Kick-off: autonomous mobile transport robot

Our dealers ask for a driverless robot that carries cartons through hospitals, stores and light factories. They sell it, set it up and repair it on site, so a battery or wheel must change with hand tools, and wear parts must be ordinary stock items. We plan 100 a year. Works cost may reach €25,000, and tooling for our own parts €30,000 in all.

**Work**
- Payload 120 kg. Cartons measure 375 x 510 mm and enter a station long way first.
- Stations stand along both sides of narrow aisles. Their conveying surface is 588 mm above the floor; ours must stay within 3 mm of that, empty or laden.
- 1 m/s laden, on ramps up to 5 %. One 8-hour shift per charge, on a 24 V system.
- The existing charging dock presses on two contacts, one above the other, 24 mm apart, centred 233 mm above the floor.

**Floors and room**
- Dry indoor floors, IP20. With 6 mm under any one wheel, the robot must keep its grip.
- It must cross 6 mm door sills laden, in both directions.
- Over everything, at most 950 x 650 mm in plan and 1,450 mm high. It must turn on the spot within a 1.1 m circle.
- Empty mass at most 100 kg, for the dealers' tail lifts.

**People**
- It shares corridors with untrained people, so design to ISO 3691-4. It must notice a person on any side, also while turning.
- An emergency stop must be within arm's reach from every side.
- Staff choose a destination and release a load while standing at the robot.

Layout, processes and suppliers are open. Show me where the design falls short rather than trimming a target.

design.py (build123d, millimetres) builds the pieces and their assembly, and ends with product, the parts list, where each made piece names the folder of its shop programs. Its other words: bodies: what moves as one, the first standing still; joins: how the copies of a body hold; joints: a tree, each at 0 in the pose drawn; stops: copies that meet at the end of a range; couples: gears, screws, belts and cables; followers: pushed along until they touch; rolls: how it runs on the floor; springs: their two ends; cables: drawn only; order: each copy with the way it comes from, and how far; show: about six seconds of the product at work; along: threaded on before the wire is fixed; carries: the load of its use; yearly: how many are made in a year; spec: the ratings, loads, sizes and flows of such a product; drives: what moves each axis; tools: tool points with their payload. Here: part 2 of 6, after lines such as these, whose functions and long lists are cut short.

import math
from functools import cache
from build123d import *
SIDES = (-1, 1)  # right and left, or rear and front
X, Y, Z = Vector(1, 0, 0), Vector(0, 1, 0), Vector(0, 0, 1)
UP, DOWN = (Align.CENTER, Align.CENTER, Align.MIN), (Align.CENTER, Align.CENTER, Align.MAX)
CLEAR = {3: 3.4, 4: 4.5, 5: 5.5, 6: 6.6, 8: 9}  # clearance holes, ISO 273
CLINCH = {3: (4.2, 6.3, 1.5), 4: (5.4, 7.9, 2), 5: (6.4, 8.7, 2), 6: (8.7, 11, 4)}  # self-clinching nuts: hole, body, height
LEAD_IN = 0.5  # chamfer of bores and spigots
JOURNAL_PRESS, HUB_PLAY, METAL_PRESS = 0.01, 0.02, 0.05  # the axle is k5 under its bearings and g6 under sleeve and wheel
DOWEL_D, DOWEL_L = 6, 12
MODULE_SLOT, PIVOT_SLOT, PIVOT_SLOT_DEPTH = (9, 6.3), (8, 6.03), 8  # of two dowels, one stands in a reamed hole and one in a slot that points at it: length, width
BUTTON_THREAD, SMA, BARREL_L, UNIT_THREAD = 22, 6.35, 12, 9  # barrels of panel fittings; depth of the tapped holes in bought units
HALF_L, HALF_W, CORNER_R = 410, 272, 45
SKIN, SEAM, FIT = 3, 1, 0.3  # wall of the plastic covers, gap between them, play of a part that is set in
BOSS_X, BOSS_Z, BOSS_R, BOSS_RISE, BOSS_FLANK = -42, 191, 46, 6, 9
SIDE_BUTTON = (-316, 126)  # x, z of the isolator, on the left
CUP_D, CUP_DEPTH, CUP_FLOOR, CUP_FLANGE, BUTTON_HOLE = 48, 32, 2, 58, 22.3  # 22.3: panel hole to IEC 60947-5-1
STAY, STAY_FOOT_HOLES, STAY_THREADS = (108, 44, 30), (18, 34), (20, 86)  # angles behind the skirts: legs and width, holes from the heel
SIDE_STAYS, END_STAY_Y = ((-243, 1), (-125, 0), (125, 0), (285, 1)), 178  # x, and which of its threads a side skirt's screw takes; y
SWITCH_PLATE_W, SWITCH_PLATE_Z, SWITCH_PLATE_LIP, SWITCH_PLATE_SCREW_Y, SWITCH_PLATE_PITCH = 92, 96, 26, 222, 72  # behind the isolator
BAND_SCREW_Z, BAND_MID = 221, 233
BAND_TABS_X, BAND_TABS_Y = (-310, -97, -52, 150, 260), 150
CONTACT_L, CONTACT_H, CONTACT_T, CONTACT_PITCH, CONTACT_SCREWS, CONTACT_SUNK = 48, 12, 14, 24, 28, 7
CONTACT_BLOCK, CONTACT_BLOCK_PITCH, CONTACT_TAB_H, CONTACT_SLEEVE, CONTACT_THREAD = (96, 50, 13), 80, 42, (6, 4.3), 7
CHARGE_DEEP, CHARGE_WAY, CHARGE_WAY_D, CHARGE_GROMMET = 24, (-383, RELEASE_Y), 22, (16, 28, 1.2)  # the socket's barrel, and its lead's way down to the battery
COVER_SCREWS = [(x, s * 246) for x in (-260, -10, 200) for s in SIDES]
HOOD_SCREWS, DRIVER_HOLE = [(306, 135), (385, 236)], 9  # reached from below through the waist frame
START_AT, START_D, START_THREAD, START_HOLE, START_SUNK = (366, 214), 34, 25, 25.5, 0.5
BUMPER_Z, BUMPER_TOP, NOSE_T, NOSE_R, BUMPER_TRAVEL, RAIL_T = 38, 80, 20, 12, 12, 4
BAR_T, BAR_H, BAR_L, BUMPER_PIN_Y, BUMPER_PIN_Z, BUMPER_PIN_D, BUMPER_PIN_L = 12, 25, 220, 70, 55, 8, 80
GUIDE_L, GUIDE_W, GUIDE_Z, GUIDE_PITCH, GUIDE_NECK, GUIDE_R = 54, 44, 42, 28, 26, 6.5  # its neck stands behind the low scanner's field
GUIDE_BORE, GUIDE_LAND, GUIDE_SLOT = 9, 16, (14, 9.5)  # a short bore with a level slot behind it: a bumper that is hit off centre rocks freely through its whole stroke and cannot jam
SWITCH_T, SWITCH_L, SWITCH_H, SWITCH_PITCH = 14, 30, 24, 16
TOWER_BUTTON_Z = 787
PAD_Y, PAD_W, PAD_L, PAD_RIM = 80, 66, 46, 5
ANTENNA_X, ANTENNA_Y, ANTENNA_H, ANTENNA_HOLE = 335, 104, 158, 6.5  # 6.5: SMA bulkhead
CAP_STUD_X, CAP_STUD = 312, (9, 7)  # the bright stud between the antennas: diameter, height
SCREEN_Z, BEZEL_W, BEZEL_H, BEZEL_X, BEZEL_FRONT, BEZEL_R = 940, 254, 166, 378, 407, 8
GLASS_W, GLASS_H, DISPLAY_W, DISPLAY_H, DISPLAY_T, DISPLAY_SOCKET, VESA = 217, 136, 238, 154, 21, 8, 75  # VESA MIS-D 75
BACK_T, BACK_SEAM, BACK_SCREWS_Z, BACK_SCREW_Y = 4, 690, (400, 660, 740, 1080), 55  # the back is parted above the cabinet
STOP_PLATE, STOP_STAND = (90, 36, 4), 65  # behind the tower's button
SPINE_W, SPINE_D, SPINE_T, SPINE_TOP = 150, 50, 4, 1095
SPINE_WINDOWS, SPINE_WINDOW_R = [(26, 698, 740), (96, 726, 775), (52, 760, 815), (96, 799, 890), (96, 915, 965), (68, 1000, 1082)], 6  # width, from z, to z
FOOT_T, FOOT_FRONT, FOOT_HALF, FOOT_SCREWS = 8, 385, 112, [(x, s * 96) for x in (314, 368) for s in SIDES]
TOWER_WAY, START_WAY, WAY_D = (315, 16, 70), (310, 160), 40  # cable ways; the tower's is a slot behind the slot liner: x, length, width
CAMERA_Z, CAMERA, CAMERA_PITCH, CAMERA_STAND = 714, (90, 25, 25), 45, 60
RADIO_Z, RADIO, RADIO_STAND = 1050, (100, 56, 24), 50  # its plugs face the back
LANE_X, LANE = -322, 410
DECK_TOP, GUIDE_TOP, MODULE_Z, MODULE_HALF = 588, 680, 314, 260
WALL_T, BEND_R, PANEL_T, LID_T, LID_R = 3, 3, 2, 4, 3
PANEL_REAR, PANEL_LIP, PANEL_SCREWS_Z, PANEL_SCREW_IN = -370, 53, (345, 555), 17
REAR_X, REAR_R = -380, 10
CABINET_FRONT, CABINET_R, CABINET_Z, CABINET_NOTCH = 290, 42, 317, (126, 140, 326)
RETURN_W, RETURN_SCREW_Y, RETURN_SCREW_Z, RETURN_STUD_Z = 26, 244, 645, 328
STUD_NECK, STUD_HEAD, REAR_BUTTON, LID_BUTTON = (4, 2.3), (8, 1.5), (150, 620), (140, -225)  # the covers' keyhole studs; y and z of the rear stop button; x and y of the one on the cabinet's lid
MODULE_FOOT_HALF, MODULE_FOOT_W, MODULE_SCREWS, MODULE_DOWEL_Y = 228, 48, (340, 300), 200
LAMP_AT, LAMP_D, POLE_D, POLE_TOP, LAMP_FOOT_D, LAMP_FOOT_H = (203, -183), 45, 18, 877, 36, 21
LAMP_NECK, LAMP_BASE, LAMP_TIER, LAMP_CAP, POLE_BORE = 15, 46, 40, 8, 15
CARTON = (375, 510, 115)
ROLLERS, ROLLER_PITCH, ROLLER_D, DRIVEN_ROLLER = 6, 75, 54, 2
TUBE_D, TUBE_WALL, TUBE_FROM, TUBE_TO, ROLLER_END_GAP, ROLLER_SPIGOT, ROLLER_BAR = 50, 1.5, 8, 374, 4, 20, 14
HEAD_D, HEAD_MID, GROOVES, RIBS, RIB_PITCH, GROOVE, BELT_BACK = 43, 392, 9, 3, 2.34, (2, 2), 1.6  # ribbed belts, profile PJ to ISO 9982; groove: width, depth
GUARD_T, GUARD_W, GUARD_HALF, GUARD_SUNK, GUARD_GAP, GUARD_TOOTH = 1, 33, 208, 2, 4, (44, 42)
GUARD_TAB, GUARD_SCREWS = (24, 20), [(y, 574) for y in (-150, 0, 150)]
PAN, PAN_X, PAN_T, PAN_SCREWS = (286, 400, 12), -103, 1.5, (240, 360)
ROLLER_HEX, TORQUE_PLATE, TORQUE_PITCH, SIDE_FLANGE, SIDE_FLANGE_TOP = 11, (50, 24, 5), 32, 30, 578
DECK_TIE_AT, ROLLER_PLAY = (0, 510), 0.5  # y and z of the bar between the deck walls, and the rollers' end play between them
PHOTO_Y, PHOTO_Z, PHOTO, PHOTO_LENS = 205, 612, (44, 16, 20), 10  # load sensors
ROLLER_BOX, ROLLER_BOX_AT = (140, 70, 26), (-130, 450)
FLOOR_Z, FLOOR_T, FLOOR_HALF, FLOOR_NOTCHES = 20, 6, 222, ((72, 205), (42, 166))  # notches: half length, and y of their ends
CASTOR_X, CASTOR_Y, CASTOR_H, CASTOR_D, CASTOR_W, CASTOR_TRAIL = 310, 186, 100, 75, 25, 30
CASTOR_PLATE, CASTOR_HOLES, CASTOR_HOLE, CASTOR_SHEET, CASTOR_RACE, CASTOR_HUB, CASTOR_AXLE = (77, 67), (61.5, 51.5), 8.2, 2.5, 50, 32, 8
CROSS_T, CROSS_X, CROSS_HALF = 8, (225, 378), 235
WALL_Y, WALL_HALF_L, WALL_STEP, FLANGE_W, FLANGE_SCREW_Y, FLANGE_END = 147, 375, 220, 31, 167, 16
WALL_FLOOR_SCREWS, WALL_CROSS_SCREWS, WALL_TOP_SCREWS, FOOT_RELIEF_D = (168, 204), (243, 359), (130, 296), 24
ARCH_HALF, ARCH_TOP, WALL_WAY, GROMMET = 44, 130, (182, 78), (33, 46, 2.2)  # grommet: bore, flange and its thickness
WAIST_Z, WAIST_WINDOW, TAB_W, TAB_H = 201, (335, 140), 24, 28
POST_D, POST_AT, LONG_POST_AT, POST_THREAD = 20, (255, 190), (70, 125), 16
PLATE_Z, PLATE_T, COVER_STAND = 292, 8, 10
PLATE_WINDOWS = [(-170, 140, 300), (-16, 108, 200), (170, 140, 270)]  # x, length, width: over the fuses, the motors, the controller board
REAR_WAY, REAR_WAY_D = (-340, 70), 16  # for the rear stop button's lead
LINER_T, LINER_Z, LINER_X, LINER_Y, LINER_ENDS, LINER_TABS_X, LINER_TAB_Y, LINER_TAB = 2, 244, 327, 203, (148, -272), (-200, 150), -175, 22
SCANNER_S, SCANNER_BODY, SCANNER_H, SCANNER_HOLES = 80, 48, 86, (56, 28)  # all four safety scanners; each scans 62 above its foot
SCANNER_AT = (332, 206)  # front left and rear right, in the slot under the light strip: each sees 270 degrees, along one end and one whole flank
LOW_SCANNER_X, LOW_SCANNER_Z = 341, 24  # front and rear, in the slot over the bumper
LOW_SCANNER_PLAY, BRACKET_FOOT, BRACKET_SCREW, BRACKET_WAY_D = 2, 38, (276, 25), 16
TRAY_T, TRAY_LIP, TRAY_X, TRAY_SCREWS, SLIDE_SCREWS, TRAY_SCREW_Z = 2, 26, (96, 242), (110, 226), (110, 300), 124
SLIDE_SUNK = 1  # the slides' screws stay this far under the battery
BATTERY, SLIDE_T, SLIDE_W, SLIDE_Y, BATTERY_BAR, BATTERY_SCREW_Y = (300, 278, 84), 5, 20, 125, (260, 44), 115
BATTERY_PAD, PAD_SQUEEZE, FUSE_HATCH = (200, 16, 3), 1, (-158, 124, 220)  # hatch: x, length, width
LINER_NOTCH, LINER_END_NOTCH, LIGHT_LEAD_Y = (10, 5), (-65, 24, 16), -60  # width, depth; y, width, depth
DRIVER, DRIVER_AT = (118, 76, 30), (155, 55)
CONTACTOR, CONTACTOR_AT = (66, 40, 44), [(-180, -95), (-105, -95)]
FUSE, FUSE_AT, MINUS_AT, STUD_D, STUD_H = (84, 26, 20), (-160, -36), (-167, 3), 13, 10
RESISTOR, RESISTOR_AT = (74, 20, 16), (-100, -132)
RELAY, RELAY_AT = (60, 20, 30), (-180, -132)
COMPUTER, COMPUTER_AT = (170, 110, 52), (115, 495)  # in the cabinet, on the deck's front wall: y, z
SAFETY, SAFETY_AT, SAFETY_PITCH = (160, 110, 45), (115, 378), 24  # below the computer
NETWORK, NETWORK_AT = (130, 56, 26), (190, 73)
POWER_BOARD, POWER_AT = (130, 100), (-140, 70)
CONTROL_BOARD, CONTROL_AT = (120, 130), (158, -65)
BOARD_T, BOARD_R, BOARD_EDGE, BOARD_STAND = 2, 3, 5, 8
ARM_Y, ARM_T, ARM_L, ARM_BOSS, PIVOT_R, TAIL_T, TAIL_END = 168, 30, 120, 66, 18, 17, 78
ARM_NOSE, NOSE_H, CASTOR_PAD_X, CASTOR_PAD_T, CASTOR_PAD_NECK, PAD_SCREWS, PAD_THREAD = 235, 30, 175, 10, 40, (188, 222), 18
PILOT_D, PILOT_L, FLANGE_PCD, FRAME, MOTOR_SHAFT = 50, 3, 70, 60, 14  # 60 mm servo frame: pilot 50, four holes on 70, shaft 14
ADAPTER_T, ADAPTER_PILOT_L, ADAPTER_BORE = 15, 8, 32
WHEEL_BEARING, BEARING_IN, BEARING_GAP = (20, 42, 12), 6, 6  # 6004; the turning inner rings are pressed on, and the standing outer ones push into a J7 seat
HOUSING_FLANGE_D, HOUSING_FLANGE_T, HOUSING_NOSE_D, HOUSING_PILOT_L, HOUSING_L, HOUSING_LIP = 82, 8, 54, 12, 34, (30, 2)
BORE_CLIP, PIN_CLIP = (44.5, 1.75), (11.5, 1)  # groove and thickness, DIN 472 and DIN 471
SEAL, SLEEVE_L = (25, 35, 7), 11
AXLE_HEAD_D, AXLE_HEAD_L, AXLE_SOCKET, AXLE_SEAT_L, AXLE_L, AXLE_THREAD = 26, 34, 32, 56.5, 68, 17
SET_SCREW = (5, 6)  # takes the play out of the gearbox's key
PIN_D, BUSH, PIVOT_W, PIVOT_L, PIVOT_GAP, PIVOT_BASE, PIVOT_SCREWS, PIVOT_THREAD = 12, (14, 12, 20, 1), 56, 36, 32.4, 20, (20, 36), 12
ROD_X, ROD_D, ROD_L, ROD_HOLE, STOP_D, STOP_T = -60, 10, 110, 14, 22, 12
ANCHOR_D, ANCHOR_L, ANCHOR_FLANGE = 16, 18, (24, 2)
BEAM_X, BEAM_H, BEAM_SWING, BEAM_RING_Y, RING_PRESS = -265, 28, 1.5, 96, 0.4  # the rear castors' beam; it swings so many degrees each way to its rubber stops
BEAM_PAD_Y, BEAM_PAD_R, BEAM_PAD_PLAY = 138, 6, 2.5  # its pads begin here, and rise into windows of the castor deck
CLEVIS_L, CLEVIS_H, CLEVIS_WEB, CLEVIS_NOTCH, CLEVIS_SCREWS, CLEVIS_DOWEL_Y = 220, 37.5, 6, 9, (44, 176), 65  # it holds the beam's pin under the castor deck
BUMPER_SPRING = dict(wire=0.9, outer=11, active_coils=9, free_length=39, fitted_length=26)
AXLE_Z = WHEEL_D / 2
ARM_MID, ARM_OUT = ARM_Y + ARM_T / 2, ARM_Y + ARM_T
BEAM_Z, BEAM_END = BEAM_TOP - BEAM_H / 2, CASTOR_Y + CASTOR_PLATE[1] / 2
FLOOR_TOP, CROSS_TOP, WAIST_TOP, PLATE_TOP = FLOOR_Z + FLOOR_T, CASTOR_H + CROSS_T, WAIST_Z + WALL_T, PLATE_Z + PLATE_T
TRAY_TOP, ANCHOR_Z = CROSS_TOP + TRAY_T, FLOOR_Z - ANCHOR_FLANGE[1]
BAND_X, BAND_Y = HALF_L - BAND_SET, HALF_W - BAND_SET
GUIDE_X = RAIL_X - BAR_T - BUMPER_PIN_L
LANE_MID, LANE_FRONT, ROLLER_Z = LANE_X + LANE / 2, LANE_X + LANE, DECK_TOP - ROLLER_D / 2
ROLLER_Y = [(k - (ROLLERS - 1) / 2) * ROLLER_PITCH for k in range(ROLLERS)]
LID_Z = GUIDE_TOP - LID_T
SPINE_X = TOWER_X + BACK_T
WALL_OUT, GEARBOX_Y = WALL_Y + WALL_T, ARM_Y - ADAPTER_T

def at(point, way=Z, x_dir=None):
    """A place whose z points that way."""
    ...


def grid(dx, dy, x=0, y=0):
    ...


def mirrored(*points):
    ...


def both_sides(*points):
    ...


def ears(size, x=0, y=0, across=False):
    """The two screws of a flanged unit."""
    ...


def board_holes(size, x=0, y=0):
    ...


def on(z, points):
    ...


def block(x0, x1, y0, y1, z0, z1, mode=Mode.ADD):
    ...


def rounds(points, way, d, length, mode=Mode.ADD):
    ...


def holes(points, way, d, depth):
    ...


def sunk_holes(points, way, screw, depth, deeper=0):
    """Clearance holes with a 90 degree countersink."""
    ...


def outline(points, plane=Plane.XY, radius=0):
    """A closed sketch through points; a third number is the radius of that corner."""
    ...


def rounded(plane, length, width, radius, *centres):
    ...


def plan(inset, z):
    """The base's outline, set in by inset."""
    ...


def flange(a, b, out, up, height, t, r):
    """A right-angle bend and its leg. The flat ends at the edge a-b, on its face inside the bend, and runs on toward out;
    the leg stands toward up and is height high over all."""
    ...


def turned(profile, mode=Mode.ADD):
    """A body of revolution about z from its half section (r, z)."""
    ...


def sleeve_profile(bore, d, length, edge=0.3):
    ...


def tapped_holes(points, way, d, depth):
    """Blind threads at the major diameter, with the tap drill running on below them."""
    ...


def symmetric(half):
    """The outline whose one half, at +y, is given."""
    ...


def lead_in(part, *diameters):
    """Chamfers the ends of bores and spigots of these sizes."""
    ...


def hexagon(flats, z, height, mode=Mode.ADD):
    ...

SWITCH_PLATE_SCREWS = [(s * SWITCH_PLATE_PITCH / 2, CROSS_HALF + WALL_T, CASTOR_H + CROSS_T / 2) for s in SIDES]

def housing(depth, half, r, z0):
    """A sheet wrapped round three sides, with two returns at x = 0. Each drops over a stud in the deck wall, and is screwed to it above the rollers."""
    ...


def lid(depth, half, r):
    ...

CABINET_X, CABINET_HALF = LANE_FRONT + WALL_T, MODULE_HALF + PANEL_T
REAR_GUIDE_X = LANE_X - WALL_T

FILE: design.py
def make_cabinet_lid():
    with BuildPart() as piece:
        lid(CABINET_FRONT - CABINET_X, CABINET_HALF, CABINET_R)
        fillet(piece.edges().group_by(Axis.Z)[-1], LID_R)
        holes([(x - CABINET_X, y, 0) for x, y in (LAMP_AT, LID_BUTTON)], Z, BUTTON_HOLE, LID_T)
    return piece.part


def make_rear_guide():
    with BuildPart() as guide:
        housing(REAR_GUIDE_X - REAR_X, MODULE_HALF - FIT, REAR_R, MODULE_Z)
        holes([(REAR_GUIDE_X - REAR_X, -REAR_BUTTON[0], REAR_BUTTON[1])], -X, BUTTON_HOLE, PANEL_T)
    return guide.part


def make_guide_lid():
    with BuildPart() as piece:
        lid(REAR_GUIDE_X - REAR_X, MODULE_HALF - FIT, REAR_R)
        fillet(piece.edges().group_by(Axis.Z)[-1], LID_R)
    return piece.part


PANEL_SCREWS = [(LANE_MID + s * (LANE / 2 - PANEL_SCREW_IN), z) for s in SIDES for z in PANEL_SCREWS_Z]


def side_panel(side):
    """Its lip lies 2 mm under the load, and comes within 5 mm of the last roller, so that no finger is drawn in."""
    top, inner, outer = DECK_TOP - PANEL_T, side * MODULE_HALF, side * (MODULE_HALF + PANEL_T)
    bend, x0, x1 = top - 2 * PANEL_T, LANE_X + 4, LANE_FRONT - 1
    with BuildPart() as panel:
        block(PANEL_REAR, x1, inner, outer, MODULE_Z, bend)
        block(PANEL_REAR, x0 - PANEL_T, inner, outer, bend, top)
        block(x0 - PANEL_T, x0, inner, outer, bend - PANEL_T, bend, Mode.SUBTRACT)  # bend relief
        flange((x0, inner, bend), (x1, inner, bend), Z, -side * Y, PANEL_LIP, PANEL_T, PANEL_T)
        holes([(x, inner, z) for x, z in PANEL_SCREWS], side * Y, CLEAR[4], PANEL_T)
    return panel.part


def make_right_panel():
    return side_panel(-1)


def make_left_panel():
    return side_panel(1)


# ======== Stack light, screen and keys, as bought
POLE_Z = GUIDE_TOP + LAMP_FOOT_H
POLE_L = POLE_TOP - POLE_Z


def make_lamp_foot():
    with BuildPart() as foot:
        turned([(POLE_BORE / 2, -BARREL_L), (BUTTON_THREAD / 2, -BARREL_L), (BUTTON_THREAD / 2, 0), (LAMP_FOOT_D / 2, 0), (LAMP_FOOT_D / 2, 4),
                (POLE_D / 2 + 3, LAMP_FOOT_H - 6), (POLE_D / 2 + 5, LAMP_FOOT_H - 6, 1), (POLE_D / 2 + 5, LAMP_FOOT_H, 1), (POLE_BORE / 2, LAMP_FOOT_H)])
    return foot.part


def make_lamp_pole():
    with BuildPart() as pole:
        Cylinder(POLE_D / 2, POLE_L, align=UP)
        Cylinder(POLE_BORE / 2, POLE_L, align=UP, mode=Mode.SUBTRACT)
    return pole.part


def make_lamp_base():
    with BuildPart() as base:
        top = LAMP_NECK + LAMP_BASE
        turned([(0, 0), (POLE_D / 2 + 4, 0), (POLE_D / 2 + 5, LAMP_NECK - 4), (LAMP_D / 2, LAMP_NECK, 3), (LAMP_D / 2, top), (0, top)])
    return base.part


def make_lamp_tier():
    with BuildPart() as tier:
        Cylinder(LAMP_D / 2, LAMP_TIER, align=UP)
        chamfer(tier.edges().filter_by(GeomType.CIRCLE), 0.8)
    return tier.part


def make_lamp_cap():
    with BuildPart() as cap:
        Cylinder(LAMP_D / 2, LAMP_CAP, align=UP)
        fillet(cap.edges().sort_by(Axis.Z)[-1], 3)
    return cap.part


def make_antenna():
    with BuildPart() as antenna:
        turned([(0, -BARREL_L), (SMA / 2, -BARREL_L), (SMA / 2, 0), (6, 0), (6, 18), (5, 20), (5, 45), (3.2, ANTENNA_H, 3), (0, ANTENNA_H)])
    return antenna.part


def make_cap_stud():
    with BuildPart() as stud:
        turned([(0, -BARREL_L), (SMA / 2, -BARREL_L), (SMA / 2, 0), (CAP_STUD[0] / 2, 0), (CAP_STUD[0] / 2, CAP_STUD[1], 3), (0, CAP_STUD[1])])
    return stud.part


def make_display():
    with BuildPart() as display:
        extrude(rounded(Plane.XY, DISPLAY_W, DISPLAY_H, 4), DISPLAY_T)
        holes(on(0, grid(VESA, VESA)), Z, 4, UNIT_THREAD)
        block(-12, 12, -7, 7, -DISPLAY_SOCKET, 0)
    return display.part


def make_display_glass():
    with BuildPart() as glass:
        block(-GLASS_W / 2, GLASS_W / 2, -GLASS_H / 2, GLASS_H / 2, DISPLAY_T, DISPLAY_T + 2)
    return glass.part


def make_key_pad():
    """A rectangular keypad on a 22 mm barrel."""
    with BuildPart() as pad:
        extrude(rounded(Plane.XY, PAD_L, PAD_W, 3), 2.5)
        extrude(rounded(Plane.XY.offset(1), PAD_L - 2 * PAD_RIM, PAD_W - 2 * PAD_RIM, 2), 2, mode=Mode.SUBTRACT)
        Cylinder(BUTTON_THREAD / 2, BARREL_L, align=DOWN)
        Cylinder(9, 2.5, align=UP)
    return pad.part


def make_key_face():
    with BuildPart() as face:
        extrude(rounded(Plane.XY.offset(1), PAD_L - 2 * PAD_RIM, PAD_W - 2 * PAD_RIM, 2), 1.2)
        Cylinder(9, 3, align=UP, mode=Mode.SUBTRACT)
    return face.part


def make_touch_button():
    with BuildPart() as button:
        turned([(0, -BARREL_L), (START_THREAD / 2, -BARREL_L), (START_THREAD / 2, 0), (START_D / 2, 0), (START_D / 2 - 1.5, 2.5), (0, 2.5)])
    return button.part


def make_carton():
    with BuildPart() as carton:
        Box(*CARTON, align=UP)
        fillet(carton.edges(), 2)
    return carton.part


# ======== Chassis
FLOOR_SCREWS = mirrored(*[(x, FLANGE_SCREW_Y) for x in WALL_FLOOR_SCREWS])
CROSS_SCREWS = both_sides(*[(-x, FLANGE_SCREW_Y) for x in WALL_CROSS_SCREWS])
FRONT_SCREWS = both_sides(*[(x, WALL_Y + WALL_OUT - FLANGE_SCREW_Y) for x in WALL_CROSS_SCREWS])
WAIST_SCREWS = mirrored(*[(x, FLANGE_SCREW_Y) for x in WALL_TOP_SCREWS])
PIVOT_DOWELS = [(s * PIVOT_SCREWS[0] / 2, 0) for s in SIDES]
CLEVIS_BOLTS, CLEVIS_DOWELS = grid(*CLEVIS_SCREWS, BEAM_X), both_sides((BEAM_X, CLEVIS_DOWEL_Y))
PIVOTS, RODS = [(ARM_L, s * ARM_MID) for s in SIDES], [(ROD_X, s * ARM_MID) for s in SIDES]
TOWER_POSTS, FOOT_THREADS = FOOT_SCREWS[:2], FOOT_SCREWS[2:]  # the tower's rear screws go through the load plate into two posts
REAR_POSTS, FRONT_POSTS = both_sides((-POST_AT[0], POST_AT[1])), [(POST_AT[0], y) for _, y in TOWER_POSTS]
POSTS = REAR_POSTS + FRONT_POSTS + TOWER_POSTS
LONG_POSTS = [(LONG_POST_AT[0], s * LONG_POST_AT[1]) for s in SIDES]
DRIVERS = [(DRIVER_AT[0], s * DRIVER_AT[1]) for s in SIDES]
FLOOR_UNIT_SCREWS = [p for size, places in ((CONTACTOR, CONTACTOR_AT), (FUSE, (FUSE_AT, MINUS_AT)), (RESISTOR, [RESISTOR_AT]), (RELAY, [RELAY_AT])) for xy in places for p in ears(size, *xy)]
DRIVER_SCREWS = [p for xy in DRIVERS for p in ears(DRIVER, *xy)]
WALL_UNIT_SCREWS, NETWORK_SCREWS = ears(COMPUTER, *COMPUTER_AT) + ears(SAFETY, *SAFETY_AT), ears(NETWORK, *NETWORK_AT, True)
SLIDE_TRAY_SCREWS, SLIDE_DECK_SCREWS = ([(-x, s * SLIDE_Y) for s in SIDES] for x in SLIDE_SCREWS)
BOTH_HOOD_SCREWS = [(x, s * y) for s in SIDES for x, y in HOOD_SCREWS]
NECK_MID, SWITCH_X = GUIDE_X + GUIDE_NECK / 2, GUIDE_X + GUIDE_L - SWITCH_L / 2
GUIDE_SCREWS = [(NECK_MID, i * BUMPER_PIN_Y + j * GUIDE_PITCH / 2) for i in SIDES for j in SIDES]
LOW_SCANNER_BACK, BRACKET_SCREWS = LOW_SCANNER_X - SCANNER_S / 2, both_sides(BRACKET_SCREW)
NOTCH_X, NOTCH_HALF = LOW_SCANNER_BACK - LOW_SCANNER_PLAY, SCANNER_S / 2 + LOW_SCANNER_PLAY
SCANNERS = [at((s * SCANNER_AT[0], s * SCANNER_AT[1], WAIST_TOP), Z, s * (X + Y)) for s in SIDES]
SCANNER_FOOT, SCANNER_BACK = grid(SCANNER_HOLES[0], SCANNER_HOLES[0]), [(-SCANNER_S / 2, y, z) for y, z in grid(*SCANNER_HOLES, 0, SCANNER_BODY / 2)]
SCANNER_SCREWS = [tuple((place * Pos(x, y)).position)[:2] for place in SCANNERS for x, y in SCANNER_FOOT]
BATTERY_FRONT = BATTERY[0] - CROSS_X[1]
BATTERY_STOP = BATTERY_FRONT + BATTERY_PAD[2] - PAD_SQUEEZE


def each(centres, pattern):
    return [(x + u, y + v) for x, y in centres for u, v in pattern]


def make_floor_plate():
    with BuildPart() as plate:
        with BuildSketch(Plane.XY.offset(FLOOR_Z)) as sketch:
            Rectangle(2 * FLOOR_HALF, 2 * FLOOR_HALF)
            for half, y in FLOOR_NOTCHES:
                with Locations(*[(0, s * FLOOR_HALF) for s in SIDES]):
                    Rectangle(2 * half, 2 * (FLOOR_HALF - y), mode=Mode.SUBTRACT)
            fillet(sketch.vertices(), 5)
        extrude(amount=FLOOR_T)
        sunk_holes(on(FLOOR_Z, FLOOR_SCREWS + LONG_POSTS + each(PIVOTS, grid(*PIVOT_SCREWS))), Z, 6, FLOOR_T)
        sunk_holes(on(FLOOR_Z, DRIVER_SCREWS), Z, 4, FLOOR_T)
        for d, points in ((DOWEL_D, each(PIVOTS, PIVOT_DOWELS)), (ANCHOR_D, RODS), (4, FLOOR_UNIT_SCREWS), (3, board_holes(POWER_BOARD, *POWER_AT))):
            holes(on(FLOOR_Z, points), Z, d, FLOOR_T)
    return plate.part


def deck(half):
    """A cross plate at +x, notched for the low scanner, with the threads for its bracket and the bumper."""
    extrude(outline(symmetric([*half, (CROSS_X[1], NOTCH_HALF), (NOTCH_X, NOTCH_HALF, LOW_SCANNER_PLAY)]), Plane.XY.offset(CASTOR_H), 4), CROSS_T, dir=Z)
    holes(on(CASTOR_H, GUIDE_SCREWS + BRACKET_SCREWS), Z, 5, CROSS_T)


def make_castor_deck():
    """Stands on the clevis of the rear castors' beam. Built at +x, and turned round on the robot."""
    x0, x1 = CROSS_X
    with BuildPart() as plate:
        deck([(x0, CROSS_HALF), (x1, CROSS_HALF, 20)])
        sunk_holes([(-x, y, CASTOR_H) for x, y in CROSS_SCREWS + REAR_POSTS], Z, 6, CROSS_T)
        window = CASTOR_PLATE[0] + 2 * BEAM_PAD_PLAY, BEAM_END - BEAM_PAD_Y + 2 * BEAM_PAD_PLAY
        extrude(rounded(Plane.XY.offset(CASTOR_H), *window, 3, *both_sides((CASTOR_X, (BEAM_PAD_Y + BEAM_END) / 2))), CROSS_T, mode=Mode.SUBTRACT)
        for d, points in ((4, SLIDE_DECK_SCREWS), (5, CLEVIS_BOLTS), (DOWEL_D, CLEVIS_DOWELS)):
            holes([(-x, y, CASTOR_H) for x, y in points], Z, d, CROSS_T)
        tapped_holes([(x1, s * BATTERY_SCREW_Y, CASTOR_H + CROSS_T / 2) for s in SIDES], -X, 4, 10)
        # of the switch plate's two threads, one runs out into the window; turned round, they are on the left
        through, blind = [(x - SIDE_BUTTON[0], -CROSS_HALF, z) for x, _, z in SWITCH_PLATE_SCREWS]
        holes([through], Y, 4, CROSS_HALF - BEAM_END)
        tapped_holes([blind], Y, 4, 10)
    return plate.part


def make_front_deck():
    """Lies between the walls, so that the rockers swing outside them."""
    with BuildPart() as plate:
        deck([(x, WALL_Y - BEND_R - 1) for x in CROSS_X])
        sunk_holes(on(CROSS_TOP, FRONT_SCREWS), -Z, 6, CROSS_T)
        sunk_holes(on(CASTOR_H, FRONT_POSTS + TOWER_POSTS), Z, 6, CROSS_T)
    return plate.part


def make_chassis_wall():
    """The left one. It arches over the gearbox and steps up at both ends: onto the castor deck behind, and under the front deck ahead."""
    bend = WALL_T + BEND_R
    low, steps, top = FLOOR_TOP + bend, {-1: CROSS_TOP + bend, 1: CASTOR_H + BEND_R}, WAIST_Z - bend
    with BuildPart() as wall:
        rear, front = ([(s * ARCH_HALF, ARCH_TOP, 15), (s * ARCH_HALF, low), (s * WALL_STEP, low), (s * WALL_STEP, steps[s], 3), (s * WALL_HALF_L, steps[s]), (s * WALL_HALF_L, top)] for s in SIDES)
        extrude(outline(front + rear[::-1], Plane.XZ.offset(-WALL_Y)), WALL_T, dir=Y)
        for s in SIDES:
            for (a, b), z, way, up, screw in ((WALL_FLOOR_SCREWS, low, -Z, Y, 6), (WALL_CROSS_SCREWS, steps[s], -Z, -s * Y, 6), (WALL_TOP_SCREWS, top, Z, Y, 5)):
                root = WALL_OUT if up == Y else WALL_Y
                flange((s * (a - FLANGE_END), root, z), (s * (b + FLANGE_END), root, z), way, up, FLANGE_W, WALL_T, BEND_R)
                holes([(s * x, root + up.Y * (FLANGE_SCREW_Y - WALL_OUT), z + way.Z * BEND_R) for x in (a, b)], way, CLINCH[screw][0], WALL_T)
            holes([(s * WALL_WAY[0], WALL_Y, WALL_WAY[1])], Y, WAY_D, WALL_T)
        # the front foot takes the rocker's load, and runs into the wall by a round relief
        holes([(WALL_FLOOR_SCREWS[0] - FLANGE_END - FOOT_RELIEF_D / 2, WALL_Y, low)], Y, FOOT_RELIEF_D, WALL_T)
        holes([(x, WALL_Y, TRAY_SCREW_Z) for x in TRAY_SCREWS], Y, CLEAR[4], WALL_T)
        holes([(-x, WALL_Y, TRAY_SCREW_Z) for x in SLIDE_SCREWS], Y, CLINCH[4][0], WALL_T)
    return wall.part


def make_right_chassis_wall():
    with BuildPart() as wall:
        mirror(make_chassis_wall(), Plane.XZ)
    return wall.part


# the band's screws on its outer face, and the way that each looks
BAND_SCREWS = [(Vector(x, s * BAND_Y, BAND_SCREW_Z), s * Y) for s in SIDES for x in BAND_TABS_X] + [(Vector(s * BAND_X, k * BAND_TABS_Y, BAND_SCREW_Z), s * X) for s in SIDES for k in SIDES]
SKIRT_NUTS = mirrored(*[(HALF_L - SKIN - u, END_STAY_Y) for u in STAY_FOOT_HOLES]) + both_sides(*[(x, HALF_W - SKIN - u) for x, _ in SIDE_STAYS for u in STAY_FOOT_HOLES])
SWITCH_LIP_SCREWS = [(SIDE_BUTTON[0] + SWITCH_PLATE_PITCH / 2, SWITCH_PLATE_SCREW_Y)]
CONTACT_TABS = [Vector(BAND_X, s * CONTACT_BLOCK_PITCH / 2, BAND_MID) for s in SIDES]

def make_waist_frame():
    """Its edge is the black lip between skirt and band. Tabs that are turned up out of it carry the band, and two taller ones the charging contacts."""
    with BuildPart() as frame:
        extrude(plan(0, WAIST_Z), WALL_T)
        extrude(rounded(Plane.XY.offset(WAIST_Z), 2 * WAIST_WINDOW[0], 2 * WAIST_WINDOW[1], 15), WALL_T, mode=Mode.SUBTRACT)
        with Locations(*on(WAIST_Z, grid(2 * (BOSS_R - BOSS_RISE), 2 * HALF_W, BOSS_X))):  # where the flanks of the skirts' bosses pass
            Box(2 * BOSS_FLANK, 2 * (SKIN + FIT), WALL_T, align=UP, mode=Mode.SUBTRACT)
        for point, out, height in [(*tab, TAB_H) for tab in BAND_SCREWS] + [(point, X, CONTACT_TAB_H) for point in CONTACT_TABS]:
            root, along = point + out * (BEND_R - SKIN) + Z * (WAIST_TOP - point.Z), out.cross(Z)
            with Locations(at(root, -out, along)):
                Box(TAB_W + 2 * WALL_T, 4 * WALL_T, height + WALL_T + 1, align=UP, mode=Mode.SUBTRACT)
            flange(root - along * TAB_W / 2, root + along * TAB_W / 2, -out, Z, height, WALL_T, BEND_R)
        for point, out in BAND_SCREWS:
            holes([point - out * SKIN], -out, 3, WALL_T)
        sunk_holes([point - X * SKIN for point in CONTACT_TABS], -X, 4, WALL_T)
        sunk_holes(on(WAIST_Z, SCANNER_SCREWS), Z, 4, WALL_T)
        for d, points in ((CLEAR[5], WAIST_SCREWS), (POST_D + 2, REAR_POSTS), (CLINCH[4][0], SKIRT_NUTS), (CLEAR[4], SWITCH_LIP_SCREWS), (DRIVER_HOLE, BOTH_HOOD_SCREWS),
                          (CHARGE_WAY_D, [CHARGE_WAY])):
            holes(on(WAIST_Z, points), Z, d, WALL_T)
    return frame.part


def post(length, foot_thread=6):
    with BuildPart() as piece:
        Cylinder(POST_D / 2, length, align=UP)
        lead_in(piece, POST_D)
        tapped_holes([(0, 0, 0)], Z, foot_thread, POST_THREAD)
        tapped_holes([(0, 0, length)], -Z, 8, POST_THREAD)
    return piece.part


def make_post():
    return post(PLATE_Z - CROSS_TOP)


def make_long_post():
    return post(PLATE_Z - FLOOR_TOP)


MODULE_BOLTS, MODULE_DOWELS = grid(*MODULE_SCREWS, LANE_MID), grid(MODULE_SCREWS[0], 2 * MODULE_DOWEL_Y, LANE_MID)
LINER_SCREWS = [(x, LINER_TAB / 2 + 3 - LINER_Y) for x in LINER_TABS_X] + [(LINER_X - LINER_TAB / 2 - 3, LINER_TAB_Y)]
PAN_BOLTS = grid(*PAN_SCREWS, PAN_X)
BOTH_LINER_SCREWS = [(s * x, s * y) for s in SIDES for x, y in LINER_SCREWS]


def tower_way(z):
    x, length, width = TOWER_WAY
    return rounded(Plane.XY.offset(z), length, width, 6, (x, 0))


def make_load_plate():
    with BuildPart() as plate:
        extrude(plan(SKIN, PLATE_Z), PLATE_T)
        for x, length, width in PLATE_WINDOWS:
            extrude(rounded(Plane.XY.offset(PLATE_Z), length, width, 15, (x, 0)), PLATE_T, mode=Mode.SUBTRACT)
        extrude(tower_way(PLATE_Z), PLATE_T, mode=Mode.SUBTRACT)
        for d, points in ((CLEAR[8], POSTS + LONG_POSTS), (8, FOOT_THREADS + MODULE_BOLTS), (DOWEL_D, MODULE_DOWELS), (4, COVER_SCREWS + BOTH_LINER_SCREWS + PAN_BOLTS),
                          (CLEAR[4], BOTH_HOOD_SCREWS), (WAY_D / 2, [START_WAY]), (REAR_WAY_D, [REAR_WAY])):
            holes(on(PLATE_Z, points), Z, d, PLATE_T)
    return plate.part


def make_drip_pan():
    """Lies under the rollers and shuts the load plate's two windows there, so that nothing from the load falls into the electrics."""
    a, b, top = PAN[0] / 2 - 2 * PAN_T, PAN[1] / 2 - 2 * PAN_T, PLATE_TOP + PAN_T
    with BuildPart() as pan:
        block(PAN_X - a, PAN_X + a, -b, b, PLATE_TOP, top)
        for s in SIDES:
            flange((PAN_X + s * a, PAN_T - b, top), (PAN_X + s * a, b - PAN_T, top), s * X, Z, PAN[2], PAN_T, PAN_T)
            flange((PAN_X + PAN_T - a, s * b, top), (PAN_X + a - PAN_T, s * b, top), s * Y, Z, PAN[2], PAN_T, PAN_T)
        holes(on(PLATE_TOP, PAN_BOLTS), Z, CLEAR[4], PAN_T)
    return pan.part


def make_slot_liner():
    """Closes the scanners' slot from inside, just behind the edges of their fields, along the front and the right; turned round, along the rear and the left."""
    bend = 2 * LINER_T
    top, (end_y, end_x) = PLATE_Z - bend, LINER_ENDS
    with BuildPart() as liner:
        x, y = LINER_X - LINER_T, LINER_T - LINER_Y
        extrude(outline([(LINER_X, end_y), (x, end_y), (x, y, LINER_T), (end_x, y), (end_x, -LINER_Y), (LINER_X, -LINER_Y, bend)], Plane.XY.offset(LINER_Z)), top - LINER_Z)
        for u in LINER_TABS_X:
            flange((u - TAB_W / 2, y, top), (u + TAB_W / 2, y, top), Z, Y, LINER_TAB, LINER_T, LINER_T)
        flange((x, LINER_TAB_Y - TAB_W / 2, top), (x, LINER_TAB_Y + TAB_W / 2, top), Z, -X, LINER_TAB, LINER_T, LINER_T)
        holes(on(PLATE_Z, LINER_SCREWS), -Z, CLEAR[4], LINER_T)
        for point, (width, depth) in (((0, -LINER_Y, top), LINER_NOTCH), ((LINER_X, LINER_END_NOTCH[0], top), LINER_END_NOTCH[1:])):  # for the leads of light bars and rear stop
            with Locations(point):
                Box(width, width, depth, align=DOWN, mode=Mode.SUBTRACT)
    return liner.part


def tray(x0, x1, screws, hole):
    """A tray on a deck, with lips that are screwed to the walls."""
    half = WALL_Y - 2 * TRAY_T
    block(x0, x1, -half, half, CROSS_TOP, TRAY_TOP)
    for s in SIDES:
        flange((x0, s * half, TRAY_TOP), (x1, s * half, TRAY_TOP), s * Y, Z, TRAY_LIP, TRAY_T, TRAY_T)
        holes([(x, s * WALL_Y, TRAY_SCREW_Z) for x in screws], -s * Y, hole, TRAY_T)


def make_electronics_tray():
    with BuildPart() as piece:
        tray(*TRAY_X, TRAY_SCREWS, CLINCH[4][0])
        holes(on(CROSS_TOP, NETWORK_SCREWS), Z, CLINCH[4][0], TRAY_T)
        holes(on(CROSS_TOP, board_holes(CONTROL_BOARD, *CONTROL_AT)), Z, CLINCH[3][0], TRAY_T)
    return piece.part


def make_battery_tray():
    """With the battery drawn out, its hatch lays the fuses and contactors open."""
    front, (x, length, width) = BATTERY_STOP - TRAY_T, FUSE_HATCH
    with BuildPart() as piece:
        tray(-CROSS_X[1], front, [-x for x in SLIDE_SCREWS], CLEAR[4])
        block(-CROSS_X[1], -NOTCH_X, -NOTCH_HALF, NOTCH_HALF, CROSS_TOP, TRAY_TOP, Mode.SUBTRACT)
        extrude(rounded(Plane.XY.offset(CROSS_TOP), length, width, 10, (x, 0)), TRAY_T, mode=Mode.SUBTRACT)
        flange((front, -BATTERY_SCREW_Y, TRAY_TOP), (front, BATTERY_SCREW_Y, TRAY_TOP), X, Z, TRAY_LIP, TRAY_T, TRAY_T)
        holes(on(CROSS_TOP, SLIDE_DECK_SCREWS), Z, CLEAR[4], TRAY_T)
        holes(on(CROSS_TOP, SLIDE_TRAY_SCREWS), Z, CLINCH[4][0], TRAY_T)
    return piece.part


def make_battery_slide():
    """Two lie under the battery, and two guide its sides."""
    with BuildPart() as slide:
        block(2 - CROSS_X[1], BATTERY_FRONT - 6, -SLIDE_W / 2, SLIDE_W / 2, 0, SLIDE_T)
        sunk_holes([(-x, 0, SLIDE_T) for x in SLIDE_SCREWS], -Z, 4, SLIDE_T, SLIDE_SUNK)
    return slide.part


def make_battery_bar():
    """Its origin is midway between its screws."""
    with BuildPart() as bar:
        extrude(rounded(Plane.XY, *BATTERY_BAR, 4, (0, BATTERY_BAR[1] / 2 - 8)), WALL_T)
        holes([(s * BATTERY_SCREW_Y, 0, 0) for s in SIDES], Z, CLEAR[4], WALL_T)
    return bar.part


def make_scanner_bracket():
    """Built at +x. It hangs under a deck, with the low scanner on its face."""
    t, x, foot = WALL_T, LOW_SCANNER_BACK, LOW_SCANNER_BACK - BRACKET_FOOT
    with BuildPart() as bracket:
        section = [(x, LOW_SCANNER_Z), (x, CASTOR_H, t + BEND_R), (foot, CASTOR_H), (foot, CASTOR_H - t), (x - t, CASTOR_H - t, BEND_R), (x - t, LOW_SCANNER_Z)]
        extrude(outline(section, Plane.XZ), SCANNER_S / 2, both=True)
        holes(on(CASTOR_H, BRACKET_SCREWS), -Z, CLEAR[5], t)
        holes([(x, y, LOW_SCANNER_Z + z) for _, y, z in SCANNER_BACK], -X, CLEAR[4], t)
        holes([(x, 0, LOW_SCANNER_Z + SCANNER_BODY / 2)], -X, BRACKET_WAY_D, t)
    return bracket.part


def make_bumper_bar():
    with BuildPart() as bar:
        block(-BAR_H / 2, BAR_H / 2, -BAR_L / 2, BAR_L / 2, 0, BAR_T)
        holes([(0, s * BUMPER_PIN_Y, 0) for s in SIDES], Z, 6, BAR_T)
    return bar.part


def guide_outline():
    """From the side, with the origin where the shoulder screw's axis meets its back."""
    low, step, top = (z - BUMPER_PIN_Z for z in (GUIDE_Z, BUMPER_TOP, CASTOR_H))
    return outline([(0, low), (GUIDE_L, low), (GUIDE_L, step), (GUIDE_NECK, step, GUIDE_R), (GUIDE_NECK, top), (0, top)], Plane.XZ)


def guide_slot():
    with BuildSketch(Plane.YZ) as slot:
        SlotOverall(*GUIDE_SLOT)
    return slot.sketch


def make_bumper_guide():
    with BuildPart() as guide:
        extrude(guide_outline(), GUIDE_W / 2, both=True)
        holes([(0, 0, 0)], X, GUIDE_BORE, GUIDE_L)
        extrude(guide_slot(), GUIDE_L - GUIDE_LAND, mode=Mode.SUBTRACT)
        holes([(GUIDE_NECK / 2, s * GUIDE_PITCH / 2, GUIDE_Z - BUMPER_PIN_Z) for s in SIDES], Z, CLEAR[5], CASTOR_H - GUIDE_Z)
        for s in SIDES:  # it takes the switch on either side
            tapped_holes([(SWITCH_X - GUIDE_X + k * SWITCH_PITCH / 2, s * GUIDE_W / 2, 0) for k in SIDES], -s * Y, 3, 7)
    return guide.part


def coil(spring):
    with BuildPart() as piece:
        Cylinder(spring["outer"] / 2, spring["fitted_length"], align=UP)
        Cylinder(spring["outer"] / 2 - spring["wire"], spring["fitted_length"], align=UP, mode=Mode.SUBTRACT)
    return piece.part


def make_bumper_spring():
    return coil(BUMPER_SPRING)


CONTACT_Y = [s * CONTACT_PITCH / 2 for s in SIDES]
CONTACT_R = 3


def make_contact_block():
    """z = 0 lies against the waist frame's tabs. Brass sleeves pass through it, so that each cable lug is clamped on metal."""
    length, width, t = CONTACT_BLOCK
    with BuildPart() as piece:
        extrude(rounded(Plane.XY, length, width, 4), -t)
        extrude(rounded(Plane.XY, CONTACT_L + 0.2, CONTACT_H + 0.2, CONTACT_R + 0.1, *[(0, y) for y in CONTACT_Y]), -CONTACT_SUNK, mode=Mode.SUBTRACT)
        holes(on(0, grid(CONTACT_SCREWS, CONTACT_PITCH)), -Z, CONTACT_SLEEVE[0] + 0.2, t)
        holes([(s * CONTACT_BLOCK_PITCH / 2, 0, 0) for s in SIDES], -Z, 4, t)
    return piece.part


def make_charging_contact():
    with BuildPart() as contact:
        extrude(rounded(Plane.XY, CONTACT_L, CONTACT_H, CONTACT_R), CONTACT_T)
        chamfer(contact.edges().group_by(Axis.Z)[-1], LEAD_IN)
        tapped_holes([(s * CONTACT_SCREWS / 2, 0, 0) for s in SIDES], Z, 4, CONTACT_THREAD)
    return contact.part


def board(size):
    with BuildPart() as piece:
        extrude(rounded(Plane.XY, *size, BOARD_R), BOARD_T)
        holes(on(0, board_holes(size)), Z, 3.2, BOARD_T)
    return piece.part


def make_power_board():
    return board(POWER_BOARD)


def make_controller_board():
    return board(CONTROL_BOARD)


# ======== Tower frame
WEB_X = SPINE_X + SPINE_T
RADIO_SCREWS = ears(RADIO, 0, RADIO_Z)
STOP_POSTS = [(s * SWITCH_PLATE_PITCH / 2, TOWER_BUTTON_Z) for s in SIDES]
DISPLAY_POSTS, CAMERA_POSTS = grid(VESA, VESA, 0, SCREEN_Z), [(s * CAMERA_PITCH / 2, CAMERA_Z) for s in SIDES]


def make_tower_foot():
    with BuildPart() as foot:
        extrude(rounded(Plane.XY.offset(PLATE_TOP), FOOT_FRONT - SPINE_X, 2 * FOOT_HALF, 6, ((FOOT_FRONT + SPINE_X) / 2, 0)), FOOT_T)
        holes(on(PLATE_TOP, FOOT_SCREWS), Z, CLEAR[8], FOOT_T)
        extrude(tower_way(PLATE_TOP), FOOT_T, mode=Mode.SUBTRACT)
    return foot.part


def spine_windows():
    return [rounded(Plane.YZ.offset(SPINE_X), width, z1 - z0, SPINE_WINDOW_R, (0, (z0 + z1) / 2)) for width, z0, z1 in SPINE_WINDOWS]


def make_tower_spine():
    """A channel, open to the front. Behind the upper back, windows in its web lay the plugs and terminals of camera, stop button, screen and radio open."""
    with BuildPart() as spine:
        block(SPINE_X, SPINE_X + SPINE_D, -SPINE_W / 2, SPINE_W / 2, PLATE_TOP + FOOT_T, SPINE_TOP)
        block(WEB_X, SPINE_X + SPINE_D, SPINE_T - SPINE_W / 2, SPINE_W / 2 - SPINE_T, PLATE_TOP, SPINE_TOP, Mode.SUBTRACT)
        for window in spine_windows():
            extrude(window, SPINE_T, mode=Mode.SUBTRACT)
        sunk_holes([(SPINE_X, y, z) for y, z in DISPLAY_POSTS + CAMERA_POSTS + STOP_POSTS + RADIO_SCREWS], X, 4, SPINE_T)
        holes([(SPINE_X, s * BACK_SCREW_Y, z) for s in SIDES for z in BACK_SCREWS_Z], X, 4, SPINE_T)
    return spine.part


def make_button_plate():
    """Stands off the spine, and takes the blow on the tower's button."""
    with BuildPart() as plate:
        extrude(rounded(Plane.XY, *STOP_PLATE[:2], 5), STOP_PLATE[2])
        holes([(0, 0, 0)], Z, BUTTON_HOLE, STOP_PLATE[2])
        holes([(y, 0, 0) for y, _ in STOP_POSTS], Z, 4, STOP_PLATE[2])
    return plate.part


# ======== Roller deck under the carton. A roller's z runs forward from the rear wall.
DRIVEN_Y, HEAD_FACE, ROLLER_THREAD = ROLLER_Y[DRIVEN_ROLLER], LANE - ROLLER_END_GAP, 15
IDLER_AXLES = [(y, ROLLER_Z) for y in ROLLER_Y if y != DRIVEN_Y]
RETURN_SCREWS, RETURN_STUDS = ([(s * RETURN_SCREW_Y, z) for s in SIDES] for z in (RETURN_SCREW_Z, RETURN_STUD_Z))


def deck_wall(face, way):
    """face is the x of the lane's side of the wall; way points into the lane."""
    bend = WALL_T + BEND_R
    low, half, back = PLATE_TOP + bend, MODULE_HALF - bend, face - way.X * WALL_T
    side = [(low, MODULE_FOOT_HALF), (MODULE_Z, MODULE_FOOT_HALF), (MODULE_Z, half), (LID_Z, half)]
    extrude(outline(symmetric(side), Plane((face, 0, 0), Z, -X)), WALL_T, dir=-way)
    flange((face, -MODULE_FOOT_HALF, low), (face, MODULE_FOOT_HALF, low), -Z, way, MODULE_FOOT_W, WALL_T, BEND_R)
    for s in SIDES:
        flange((face, s * half, MODULE_Z), (face, s * half, SIDE_FLANGE_TOP), s * Y, way, SIDE_FLANGE, WALL_T, BEND_R)
        holes([(x, s * MODULE_HALF, z) for x, z in PANEL_SCREWS], -s * Y, CLINCH[4][0], WALL_T)
    holes(on(PLATE_TOP, MODULE_BOLTS), Z, CLEAR[8], WALL_T)
    holes(on(PLATE_TOP, MODULE_DOWELS[::2]), Z, DOWEL_D, WALL_T)
    with BuildSketch(Plane.XY.offset(PLATE_TOP)) as slots:  # the right dowel places the wall, and the left one only squares it
        with Locations(*MODULE_DOWELS[1::2]):
            SlotOverall(*MODULE_SLOT, rotation=90)
    extrude(slots.sketch, WALL_T, mode=Mode.SUBTRACT)
    with BuildSketch(Plane.YZ.offset(face)) as seats:  # for the conveyor rollers' 11 mm hexagon axles
        with Locations(*IDLER_AXLES):
            RegularPolygon(ROLLER_HEX / 2 + 0.1, 6, major_radius=False)
    extrude(seats.sketch, WALL_T, dir=-way, mode=Mode.SUBTRACT)
    holes([(face, *DECK_TIE_AT)], -way, CLEAR[8], WALL_T)
    sunk_holes([(face, y, z) for y, z in RETURN_SCREWS], -way, 3, WALL_T)
    holes([(back, y, z) for y, z in RETURN_STUDS], way, CLINCH[4][0], WALL_T)


def make_rear_deck_wall():
    with BuildPart() as wall:
        deck_wall(LANE_X, X)
        holes([(LANE_X, DRIVEN_Y, ROLLER_Z)], -X, CLEAR[8], WALL_T)
    return wall.part


PHOTOS = [(s * PHOTO_Y, PHOTO_Z) for s in SIDES]
TORQUE_SCREWS = [(DRIVEN_Y + s * TORQUE_PITCH / 2, ROLLER_Z) for s in SIDES]
ROLLER_BOX_SCREWS, PHOTO_SCREWS = ears(ROLLER_BOX, *ROLLER_BOX_AT), each(PHOTOS, ears(PHOTO))


def make_front_deck_wall():
    with BuildPart() as wall:
        deck_wall(LANE_FRONT, -X)
        holes(on(PLATE_TOP, LONG_POSTS), Z, 16, WALL_T)  # room for the post screws' heads
        for d, points in ((ROLLER_HEX + 3, [(DRIVEN_Y, ROLLER_Z)]), (PHOTO_LENS + 1, PHOTOS), (3, ROLLER_BOX_SCREWS + PHOTO_SCREWS),
                          (CLEAR[3], GUARD_SCREWS), (CLINCH[4][0], WALL_UNIT_SCREWS), (CLINCH[5][0], TORQUE_SCREWS)):
            holes([(LANE_FRONT, y, z) for y, z in points], X, d, WALL_T)
    return wall.part


def make_deck_tie():
    """Holds the walls at the lane's width, so that both take the load's thrust in a sudden stop and the sprung axles stay in their seats."""
    return post(LANE, 8)


def make_belt_guard():
    """Roofs the belts 2 mm under the load, so that the whole lane is free; its teeth reach down between the rollers and keep fingers from the nips."""
    t, x0, (root, drop), (tab, leg) = GUARD_T, LANE_FRONT - GUARD_W, GUARD_TOOTH, GUARD_TAB
    rear, front, under = x0 + 2 * t, LANE_FRONT - 2 * t, DECK_TOP - GUARD_SUNK - t
    with BuildPart() as guard:
        block(rear, front, -GUARD_HALF, GUARD_HALF, under, under + t)
        for y in ROLLER_Y[:-1]:
            flange((rear, y + (ROLLER_PITCH - root) / 2, under), (rear, y + (ROLLER_PITCH + root) / 2, under), -X, -Z, drop, t, t)
        with BuildSketch(Plane.YZ.offset(x0)):
            with Locations(*[(y, ROLLER_Z - drop / 2 - GUARD_GAP) for y in ROLLER_Y]):
                SlotCenterToCenter(drop, HEAD_D + 2 * GUARD_GAP, rotation=90)
        extrude(amount=t, mode=Mode.SUBTRACT)
        for y, z in GUARD_SCREWS:
            flange((front, y - tab / 2, under), (front, y + tab / 2, under), X, -Z, leg, t, t)
            holes([(LANE_FRONT, y, z)], -X, CLINCH[3][0], t)
    return guard.part


def make_torque_plate():
    """Holds the motor roller's hexagon against turning."""
    with BuildPart() as plate:
        extrude(rounded(Plane.XY, *TORQUE_PLATE[:2], 5), TORQUE_PLATE[2])
        hexagon(ROLLER_HEX + 0.2, 0, TORQUE_PLATE[2], Mode.SUBTRACT)
        holes([(s * TORQUE_PITCH / 2, 0, 0) for s in SIDES], Z, CLEAR[5], TORQUE_PLATE[2])
    return plate.part


def tube(d, bore, z0, z1):
    with BuildPart() as piece:
        rounds([(0, 0, z0)], Z, d, z1 - z0)
        holes([(0, 0, z0)], Z, bore, z1 - z0)
    return piece.part


def sleeve(bore, d, length):
    with BuildPart() as piece:
        turned(sleeve_profile(bore, d, length))
    return piece.part


# ======== Drive and suspension. z runs outward along the axle, x forward.
# Each swing arm is a rocker: the drive wheel behind its pivot and a castor ahead of it share the pivot's load, 4 to 3 going forward and 2 to 1 astern.
# The two tyres carry 390 N empty and 720 N with 120 kg, and neither driving nor braking lifts a castor.
# Pulled forward at the tower, the body nods 2.4 degrees onto the droop rings; the low scanner would meet the floor at 5.3 and the bumper at 7.4.
FLANGE_SCREWS = [(FLANGE_PCD / 2 * math.cos(math.radians(a)), FLANGE_PCD / 2 * math.sin(math.radians(a))) for a in range(45, 360, 90)]
AXLE_Y = ARM_OUT - BEARING_IN
BEARINGS_L = 2 * WHEEL_BEARING[2] + BEARING_GAP


def arm_outline():
    half, tail, top = ARM_BOSS / 2, TAIL_T / 2, CASTOR_H - AXLE_Z
    return outline([(ARM_NOSE, top - NOSE_H, 4), (ARM_NOSE, top), (ARM_L, top, 40), (half, half, 40), (-half, half, 8), (-half, tail, 8), (-TAIL_END, tail, 2),
                    (-TAIL_END, -tail, 2), (-half, -tail, 8), (-half, -half, 8), (half, -half, 40), (ARM_L, -PIVOT_R, 40)])


def make_swing_arm():
    """Symmetric through its thickness, so that it serves both sides; y is up."""
    with BuildPart() as arm:
        extrude(arm_outline(), ARM_T, dir=Z)
        holes([(0, 0, 0)], Z, PILOT_D, ARM_T)
        holes([(ARM_L, 0, 0)], Z, BUSH[0], ARM_T)
        lead_in(arm, PILOT_D, BUSH[0])
        holes(on(0, FLANGE_SCREWS), Z, CLEAR[5], ARM_T)
        holes([(ROD_X, TAIL_T / 2, ARM_T / 2)], -Y, ROD_HOLE, TAIL_T)
        holes([(0, ARM_BOSS / 2, ARM_T / 2)], -Y, CLEAR[SET_SCREW[0]], ARM_BOSS)  # for the key of the axle's set screw
        tapped_holes([(x, CASTOR_H - AXLE_Z, ARM_T / 2) for x in PAD_SCREWS], -Y, 8, PAD_THREAD)
    return arm.part


def make_castor_pad():
    """Lies on the arm's nose, with the front castor under it. Its origin is on the castor's axis, at mid thickness; turned over, it serves the other side."""
    (length, width), rear, nose = CASTOR_PLATE, CASTOR_PAD_X - CASTOR_X, ARM_NOSE - CASTOR_X
    with BuildPart() as pad:
        half = [(length / 2, width / 2), (-length / 2, width / 2), (nose, CASTOR_PAD_NECK / 2), (rear, CASTOR_PAD_NECK / 2)]
        extrude(outline(symmetric(half), radius=6), CASTOR_PAD_T / 2, both=True)
        holes(on(-CASTOR_PAD_T / 2, grid(*CASTOR_HOLES)), Z, 6, CASTOR_PAD_T)
        holes([(x - CASTOR_X, CASTOR_Y - ARM_MID, -CASTOR_PAD_T / 2) for x in PAD_SCREWS], Z, CLEAR[8], CASTOR_PAD_T)
    return pad.part


PIVOT_H = AXLE_Z - FLOOR_TOP


def pivot_outline():
    with BuildSketch(Plane.XZ) as sketch:
        Rectangle(PIVOT_L, PIVOT_H, align=(Align.CENTER, Align.MIN))
        with Locations((0, PIVOT_H)):
            Circle(PIVOT_L / 2)
    return sketch.sketch


def pivot_slot():
    with BuildSketch() as slot:
        with Locations(PIVOT_DOWELS[1]):
            SlotOverall(*PIVOT_SLOT)
    return slot.sketch


def make_pivot_block():
    """A clevis; it stands upright on z = 0. The rear dowel places it, and the front one, in its slot, sets the wheel straight."""
    with BuildPart() as clevis:
        extrude(pivot_outline(), PIVOT_W / 2, both=True)
        holes([(0, -PIVOT_W / 2, PIVOT_H)], Y, PIN_D, PIVOT_W)
        lead_in(clevis, PIN_D)
        block(-PIVOT_L, PIVOT_L, -PIVOT_GAP / 2, PIVOT_GAP / 2, PIVOT_BASE, 2 * PIVOT_H, Mode.SUBTRACT)
        holes(on(0, PIVOT_DOWELS[:1]), Z, DOWEL_D, PIVOT_BASE)
        extrude(pivot_slot(), PIVOT_SLOT_DEPTH, mode=Mode.SUBTRACT)
        chamfer(clevis.faces().sort_by(Axis.Z)[0].inner_wires().edges(), LEAD_IN)
        tapped_holes(on(0, grid(*PIVOT_SCREWS)), Z, 6, PIVOT_THREAD)
    return clevis.part


PIN_GROOVE, PIN_END, PIN_PLAY = PIVOT_W / 2 + 0.1, PIVOT_W / 2 + 3, 0.03


def make_pivot_pin():
    r, groove, far = (PIN_D - PIN_PLAY) / 2, PIN_CLIP[0] / 2, PIN_GROOVE + PIN_CLIP[1] + 0.1
    with BuildPart() as pin:
        turned(symmetric([(0, PIN_END), (r - LEAD_IN, PIN_END), (r, PIN_END - LEAD_IN), (r, far), (groove, far), (groove, PIN_GROOVE), (r, PIN_GROOVE)]))
    return pin.part


def housing_profile():
    """Seal and both bearings go in from the gearbox's side; z = 0 is the arm's outer face."""
    c, pilot, flange_r, nose, bore, seal = LEAD_IN, PILOT_D / 2 - 0.015, HOUSING_FLANGE_D / 2, HOUSING_NOSE_D / 2, WHEEL_BEARING[1] / 2, SEAL[1] / 2
    start, shoulder, lip = -HOUSING_PILOT_L, BEARINGS_L - BEARING_IN, HOUSING_L - HOUSING_LIP[1]
    outside = [(pilot - c, start), (pilot, start + c), (pilot, 0), (flange_r - c, 0), (flange_r, c), (flange_r, HOUSING_FLANGE_T), (nose, HOUSING_FLANGE_T), (nose, HOUSING_L - c), (nose - c, HOUSING_L)]
    inside = [(bore + c, start), (bore, start + c), (bore, shoulder), (seal + c, shoulder), (seal, shoulder + c), (seal, lip), (HOUSING_LIP[0] / 2, lip), (HOUSING_LIP[0] / 2, HOUSING_L)]
    return outside, inside

def make_bearing_housing():
    outside, inside = housing_profile()
    with BuildPart() as housing:
        turned(outside + inside[::-1])
        holes([(0, 0, -BEARING_IN)], -Z, BORE_CLIP[0], BORE_CLIP[1] + 0.1)
        holes(on(0, FLANGE_SCREWS), Z, CLEAR[5], HOUSING_FLANGE_T)
    return housing.part


def adapter_profile():
    """z = 0 is the gearbox's face; its pilot sits in the recess, and the spigot in the arm."""
    c, r, pilot, spigot, bore = LEAD_IN, HOUSING_FLANGE_D / 2, (PILOT_D + HUB_PLAY) / 2, PILOT_D / 2 - 0.015, ADAPTER_BORE / 2
    end, floor = ADAPTER_T + ADAPTER_PILOT_L, PILOT_L + 0.5
    outside = [(r - c, 0), (r, c), (r, ADAPTER_T - c), (r - c, ADAPTER_T), (spigot, ADAPTER_T), (spigot, end - c), (spigot - c, end)]
    inside = [(pilot + c, 0), (pilot, c), (pilot, floor), (bore, floor), (bore, end)]
    return outside, inside


def make_gearbox_adapter():
    """Sets the gearbox off the arm, so that its whole shaft goes into the axle."""
    outside, inside = adapter_profile()
    with BuildPart() as adapter:
        turned(outside + inside[::-1])
        holes(on(0, FLANGE_SCREWS), Z, CLEAR[5], ADAPTER_T)
    return adapter.part


AXLE_RELIEF, JOURNAL_D, HUB_SEAT_D = (AXLE_THREAD - 1.6, 2), WHEEL_BEARING[0] + JOURNAL_PRESS, WHEEL_BEARING[0] - HUB_PLAY
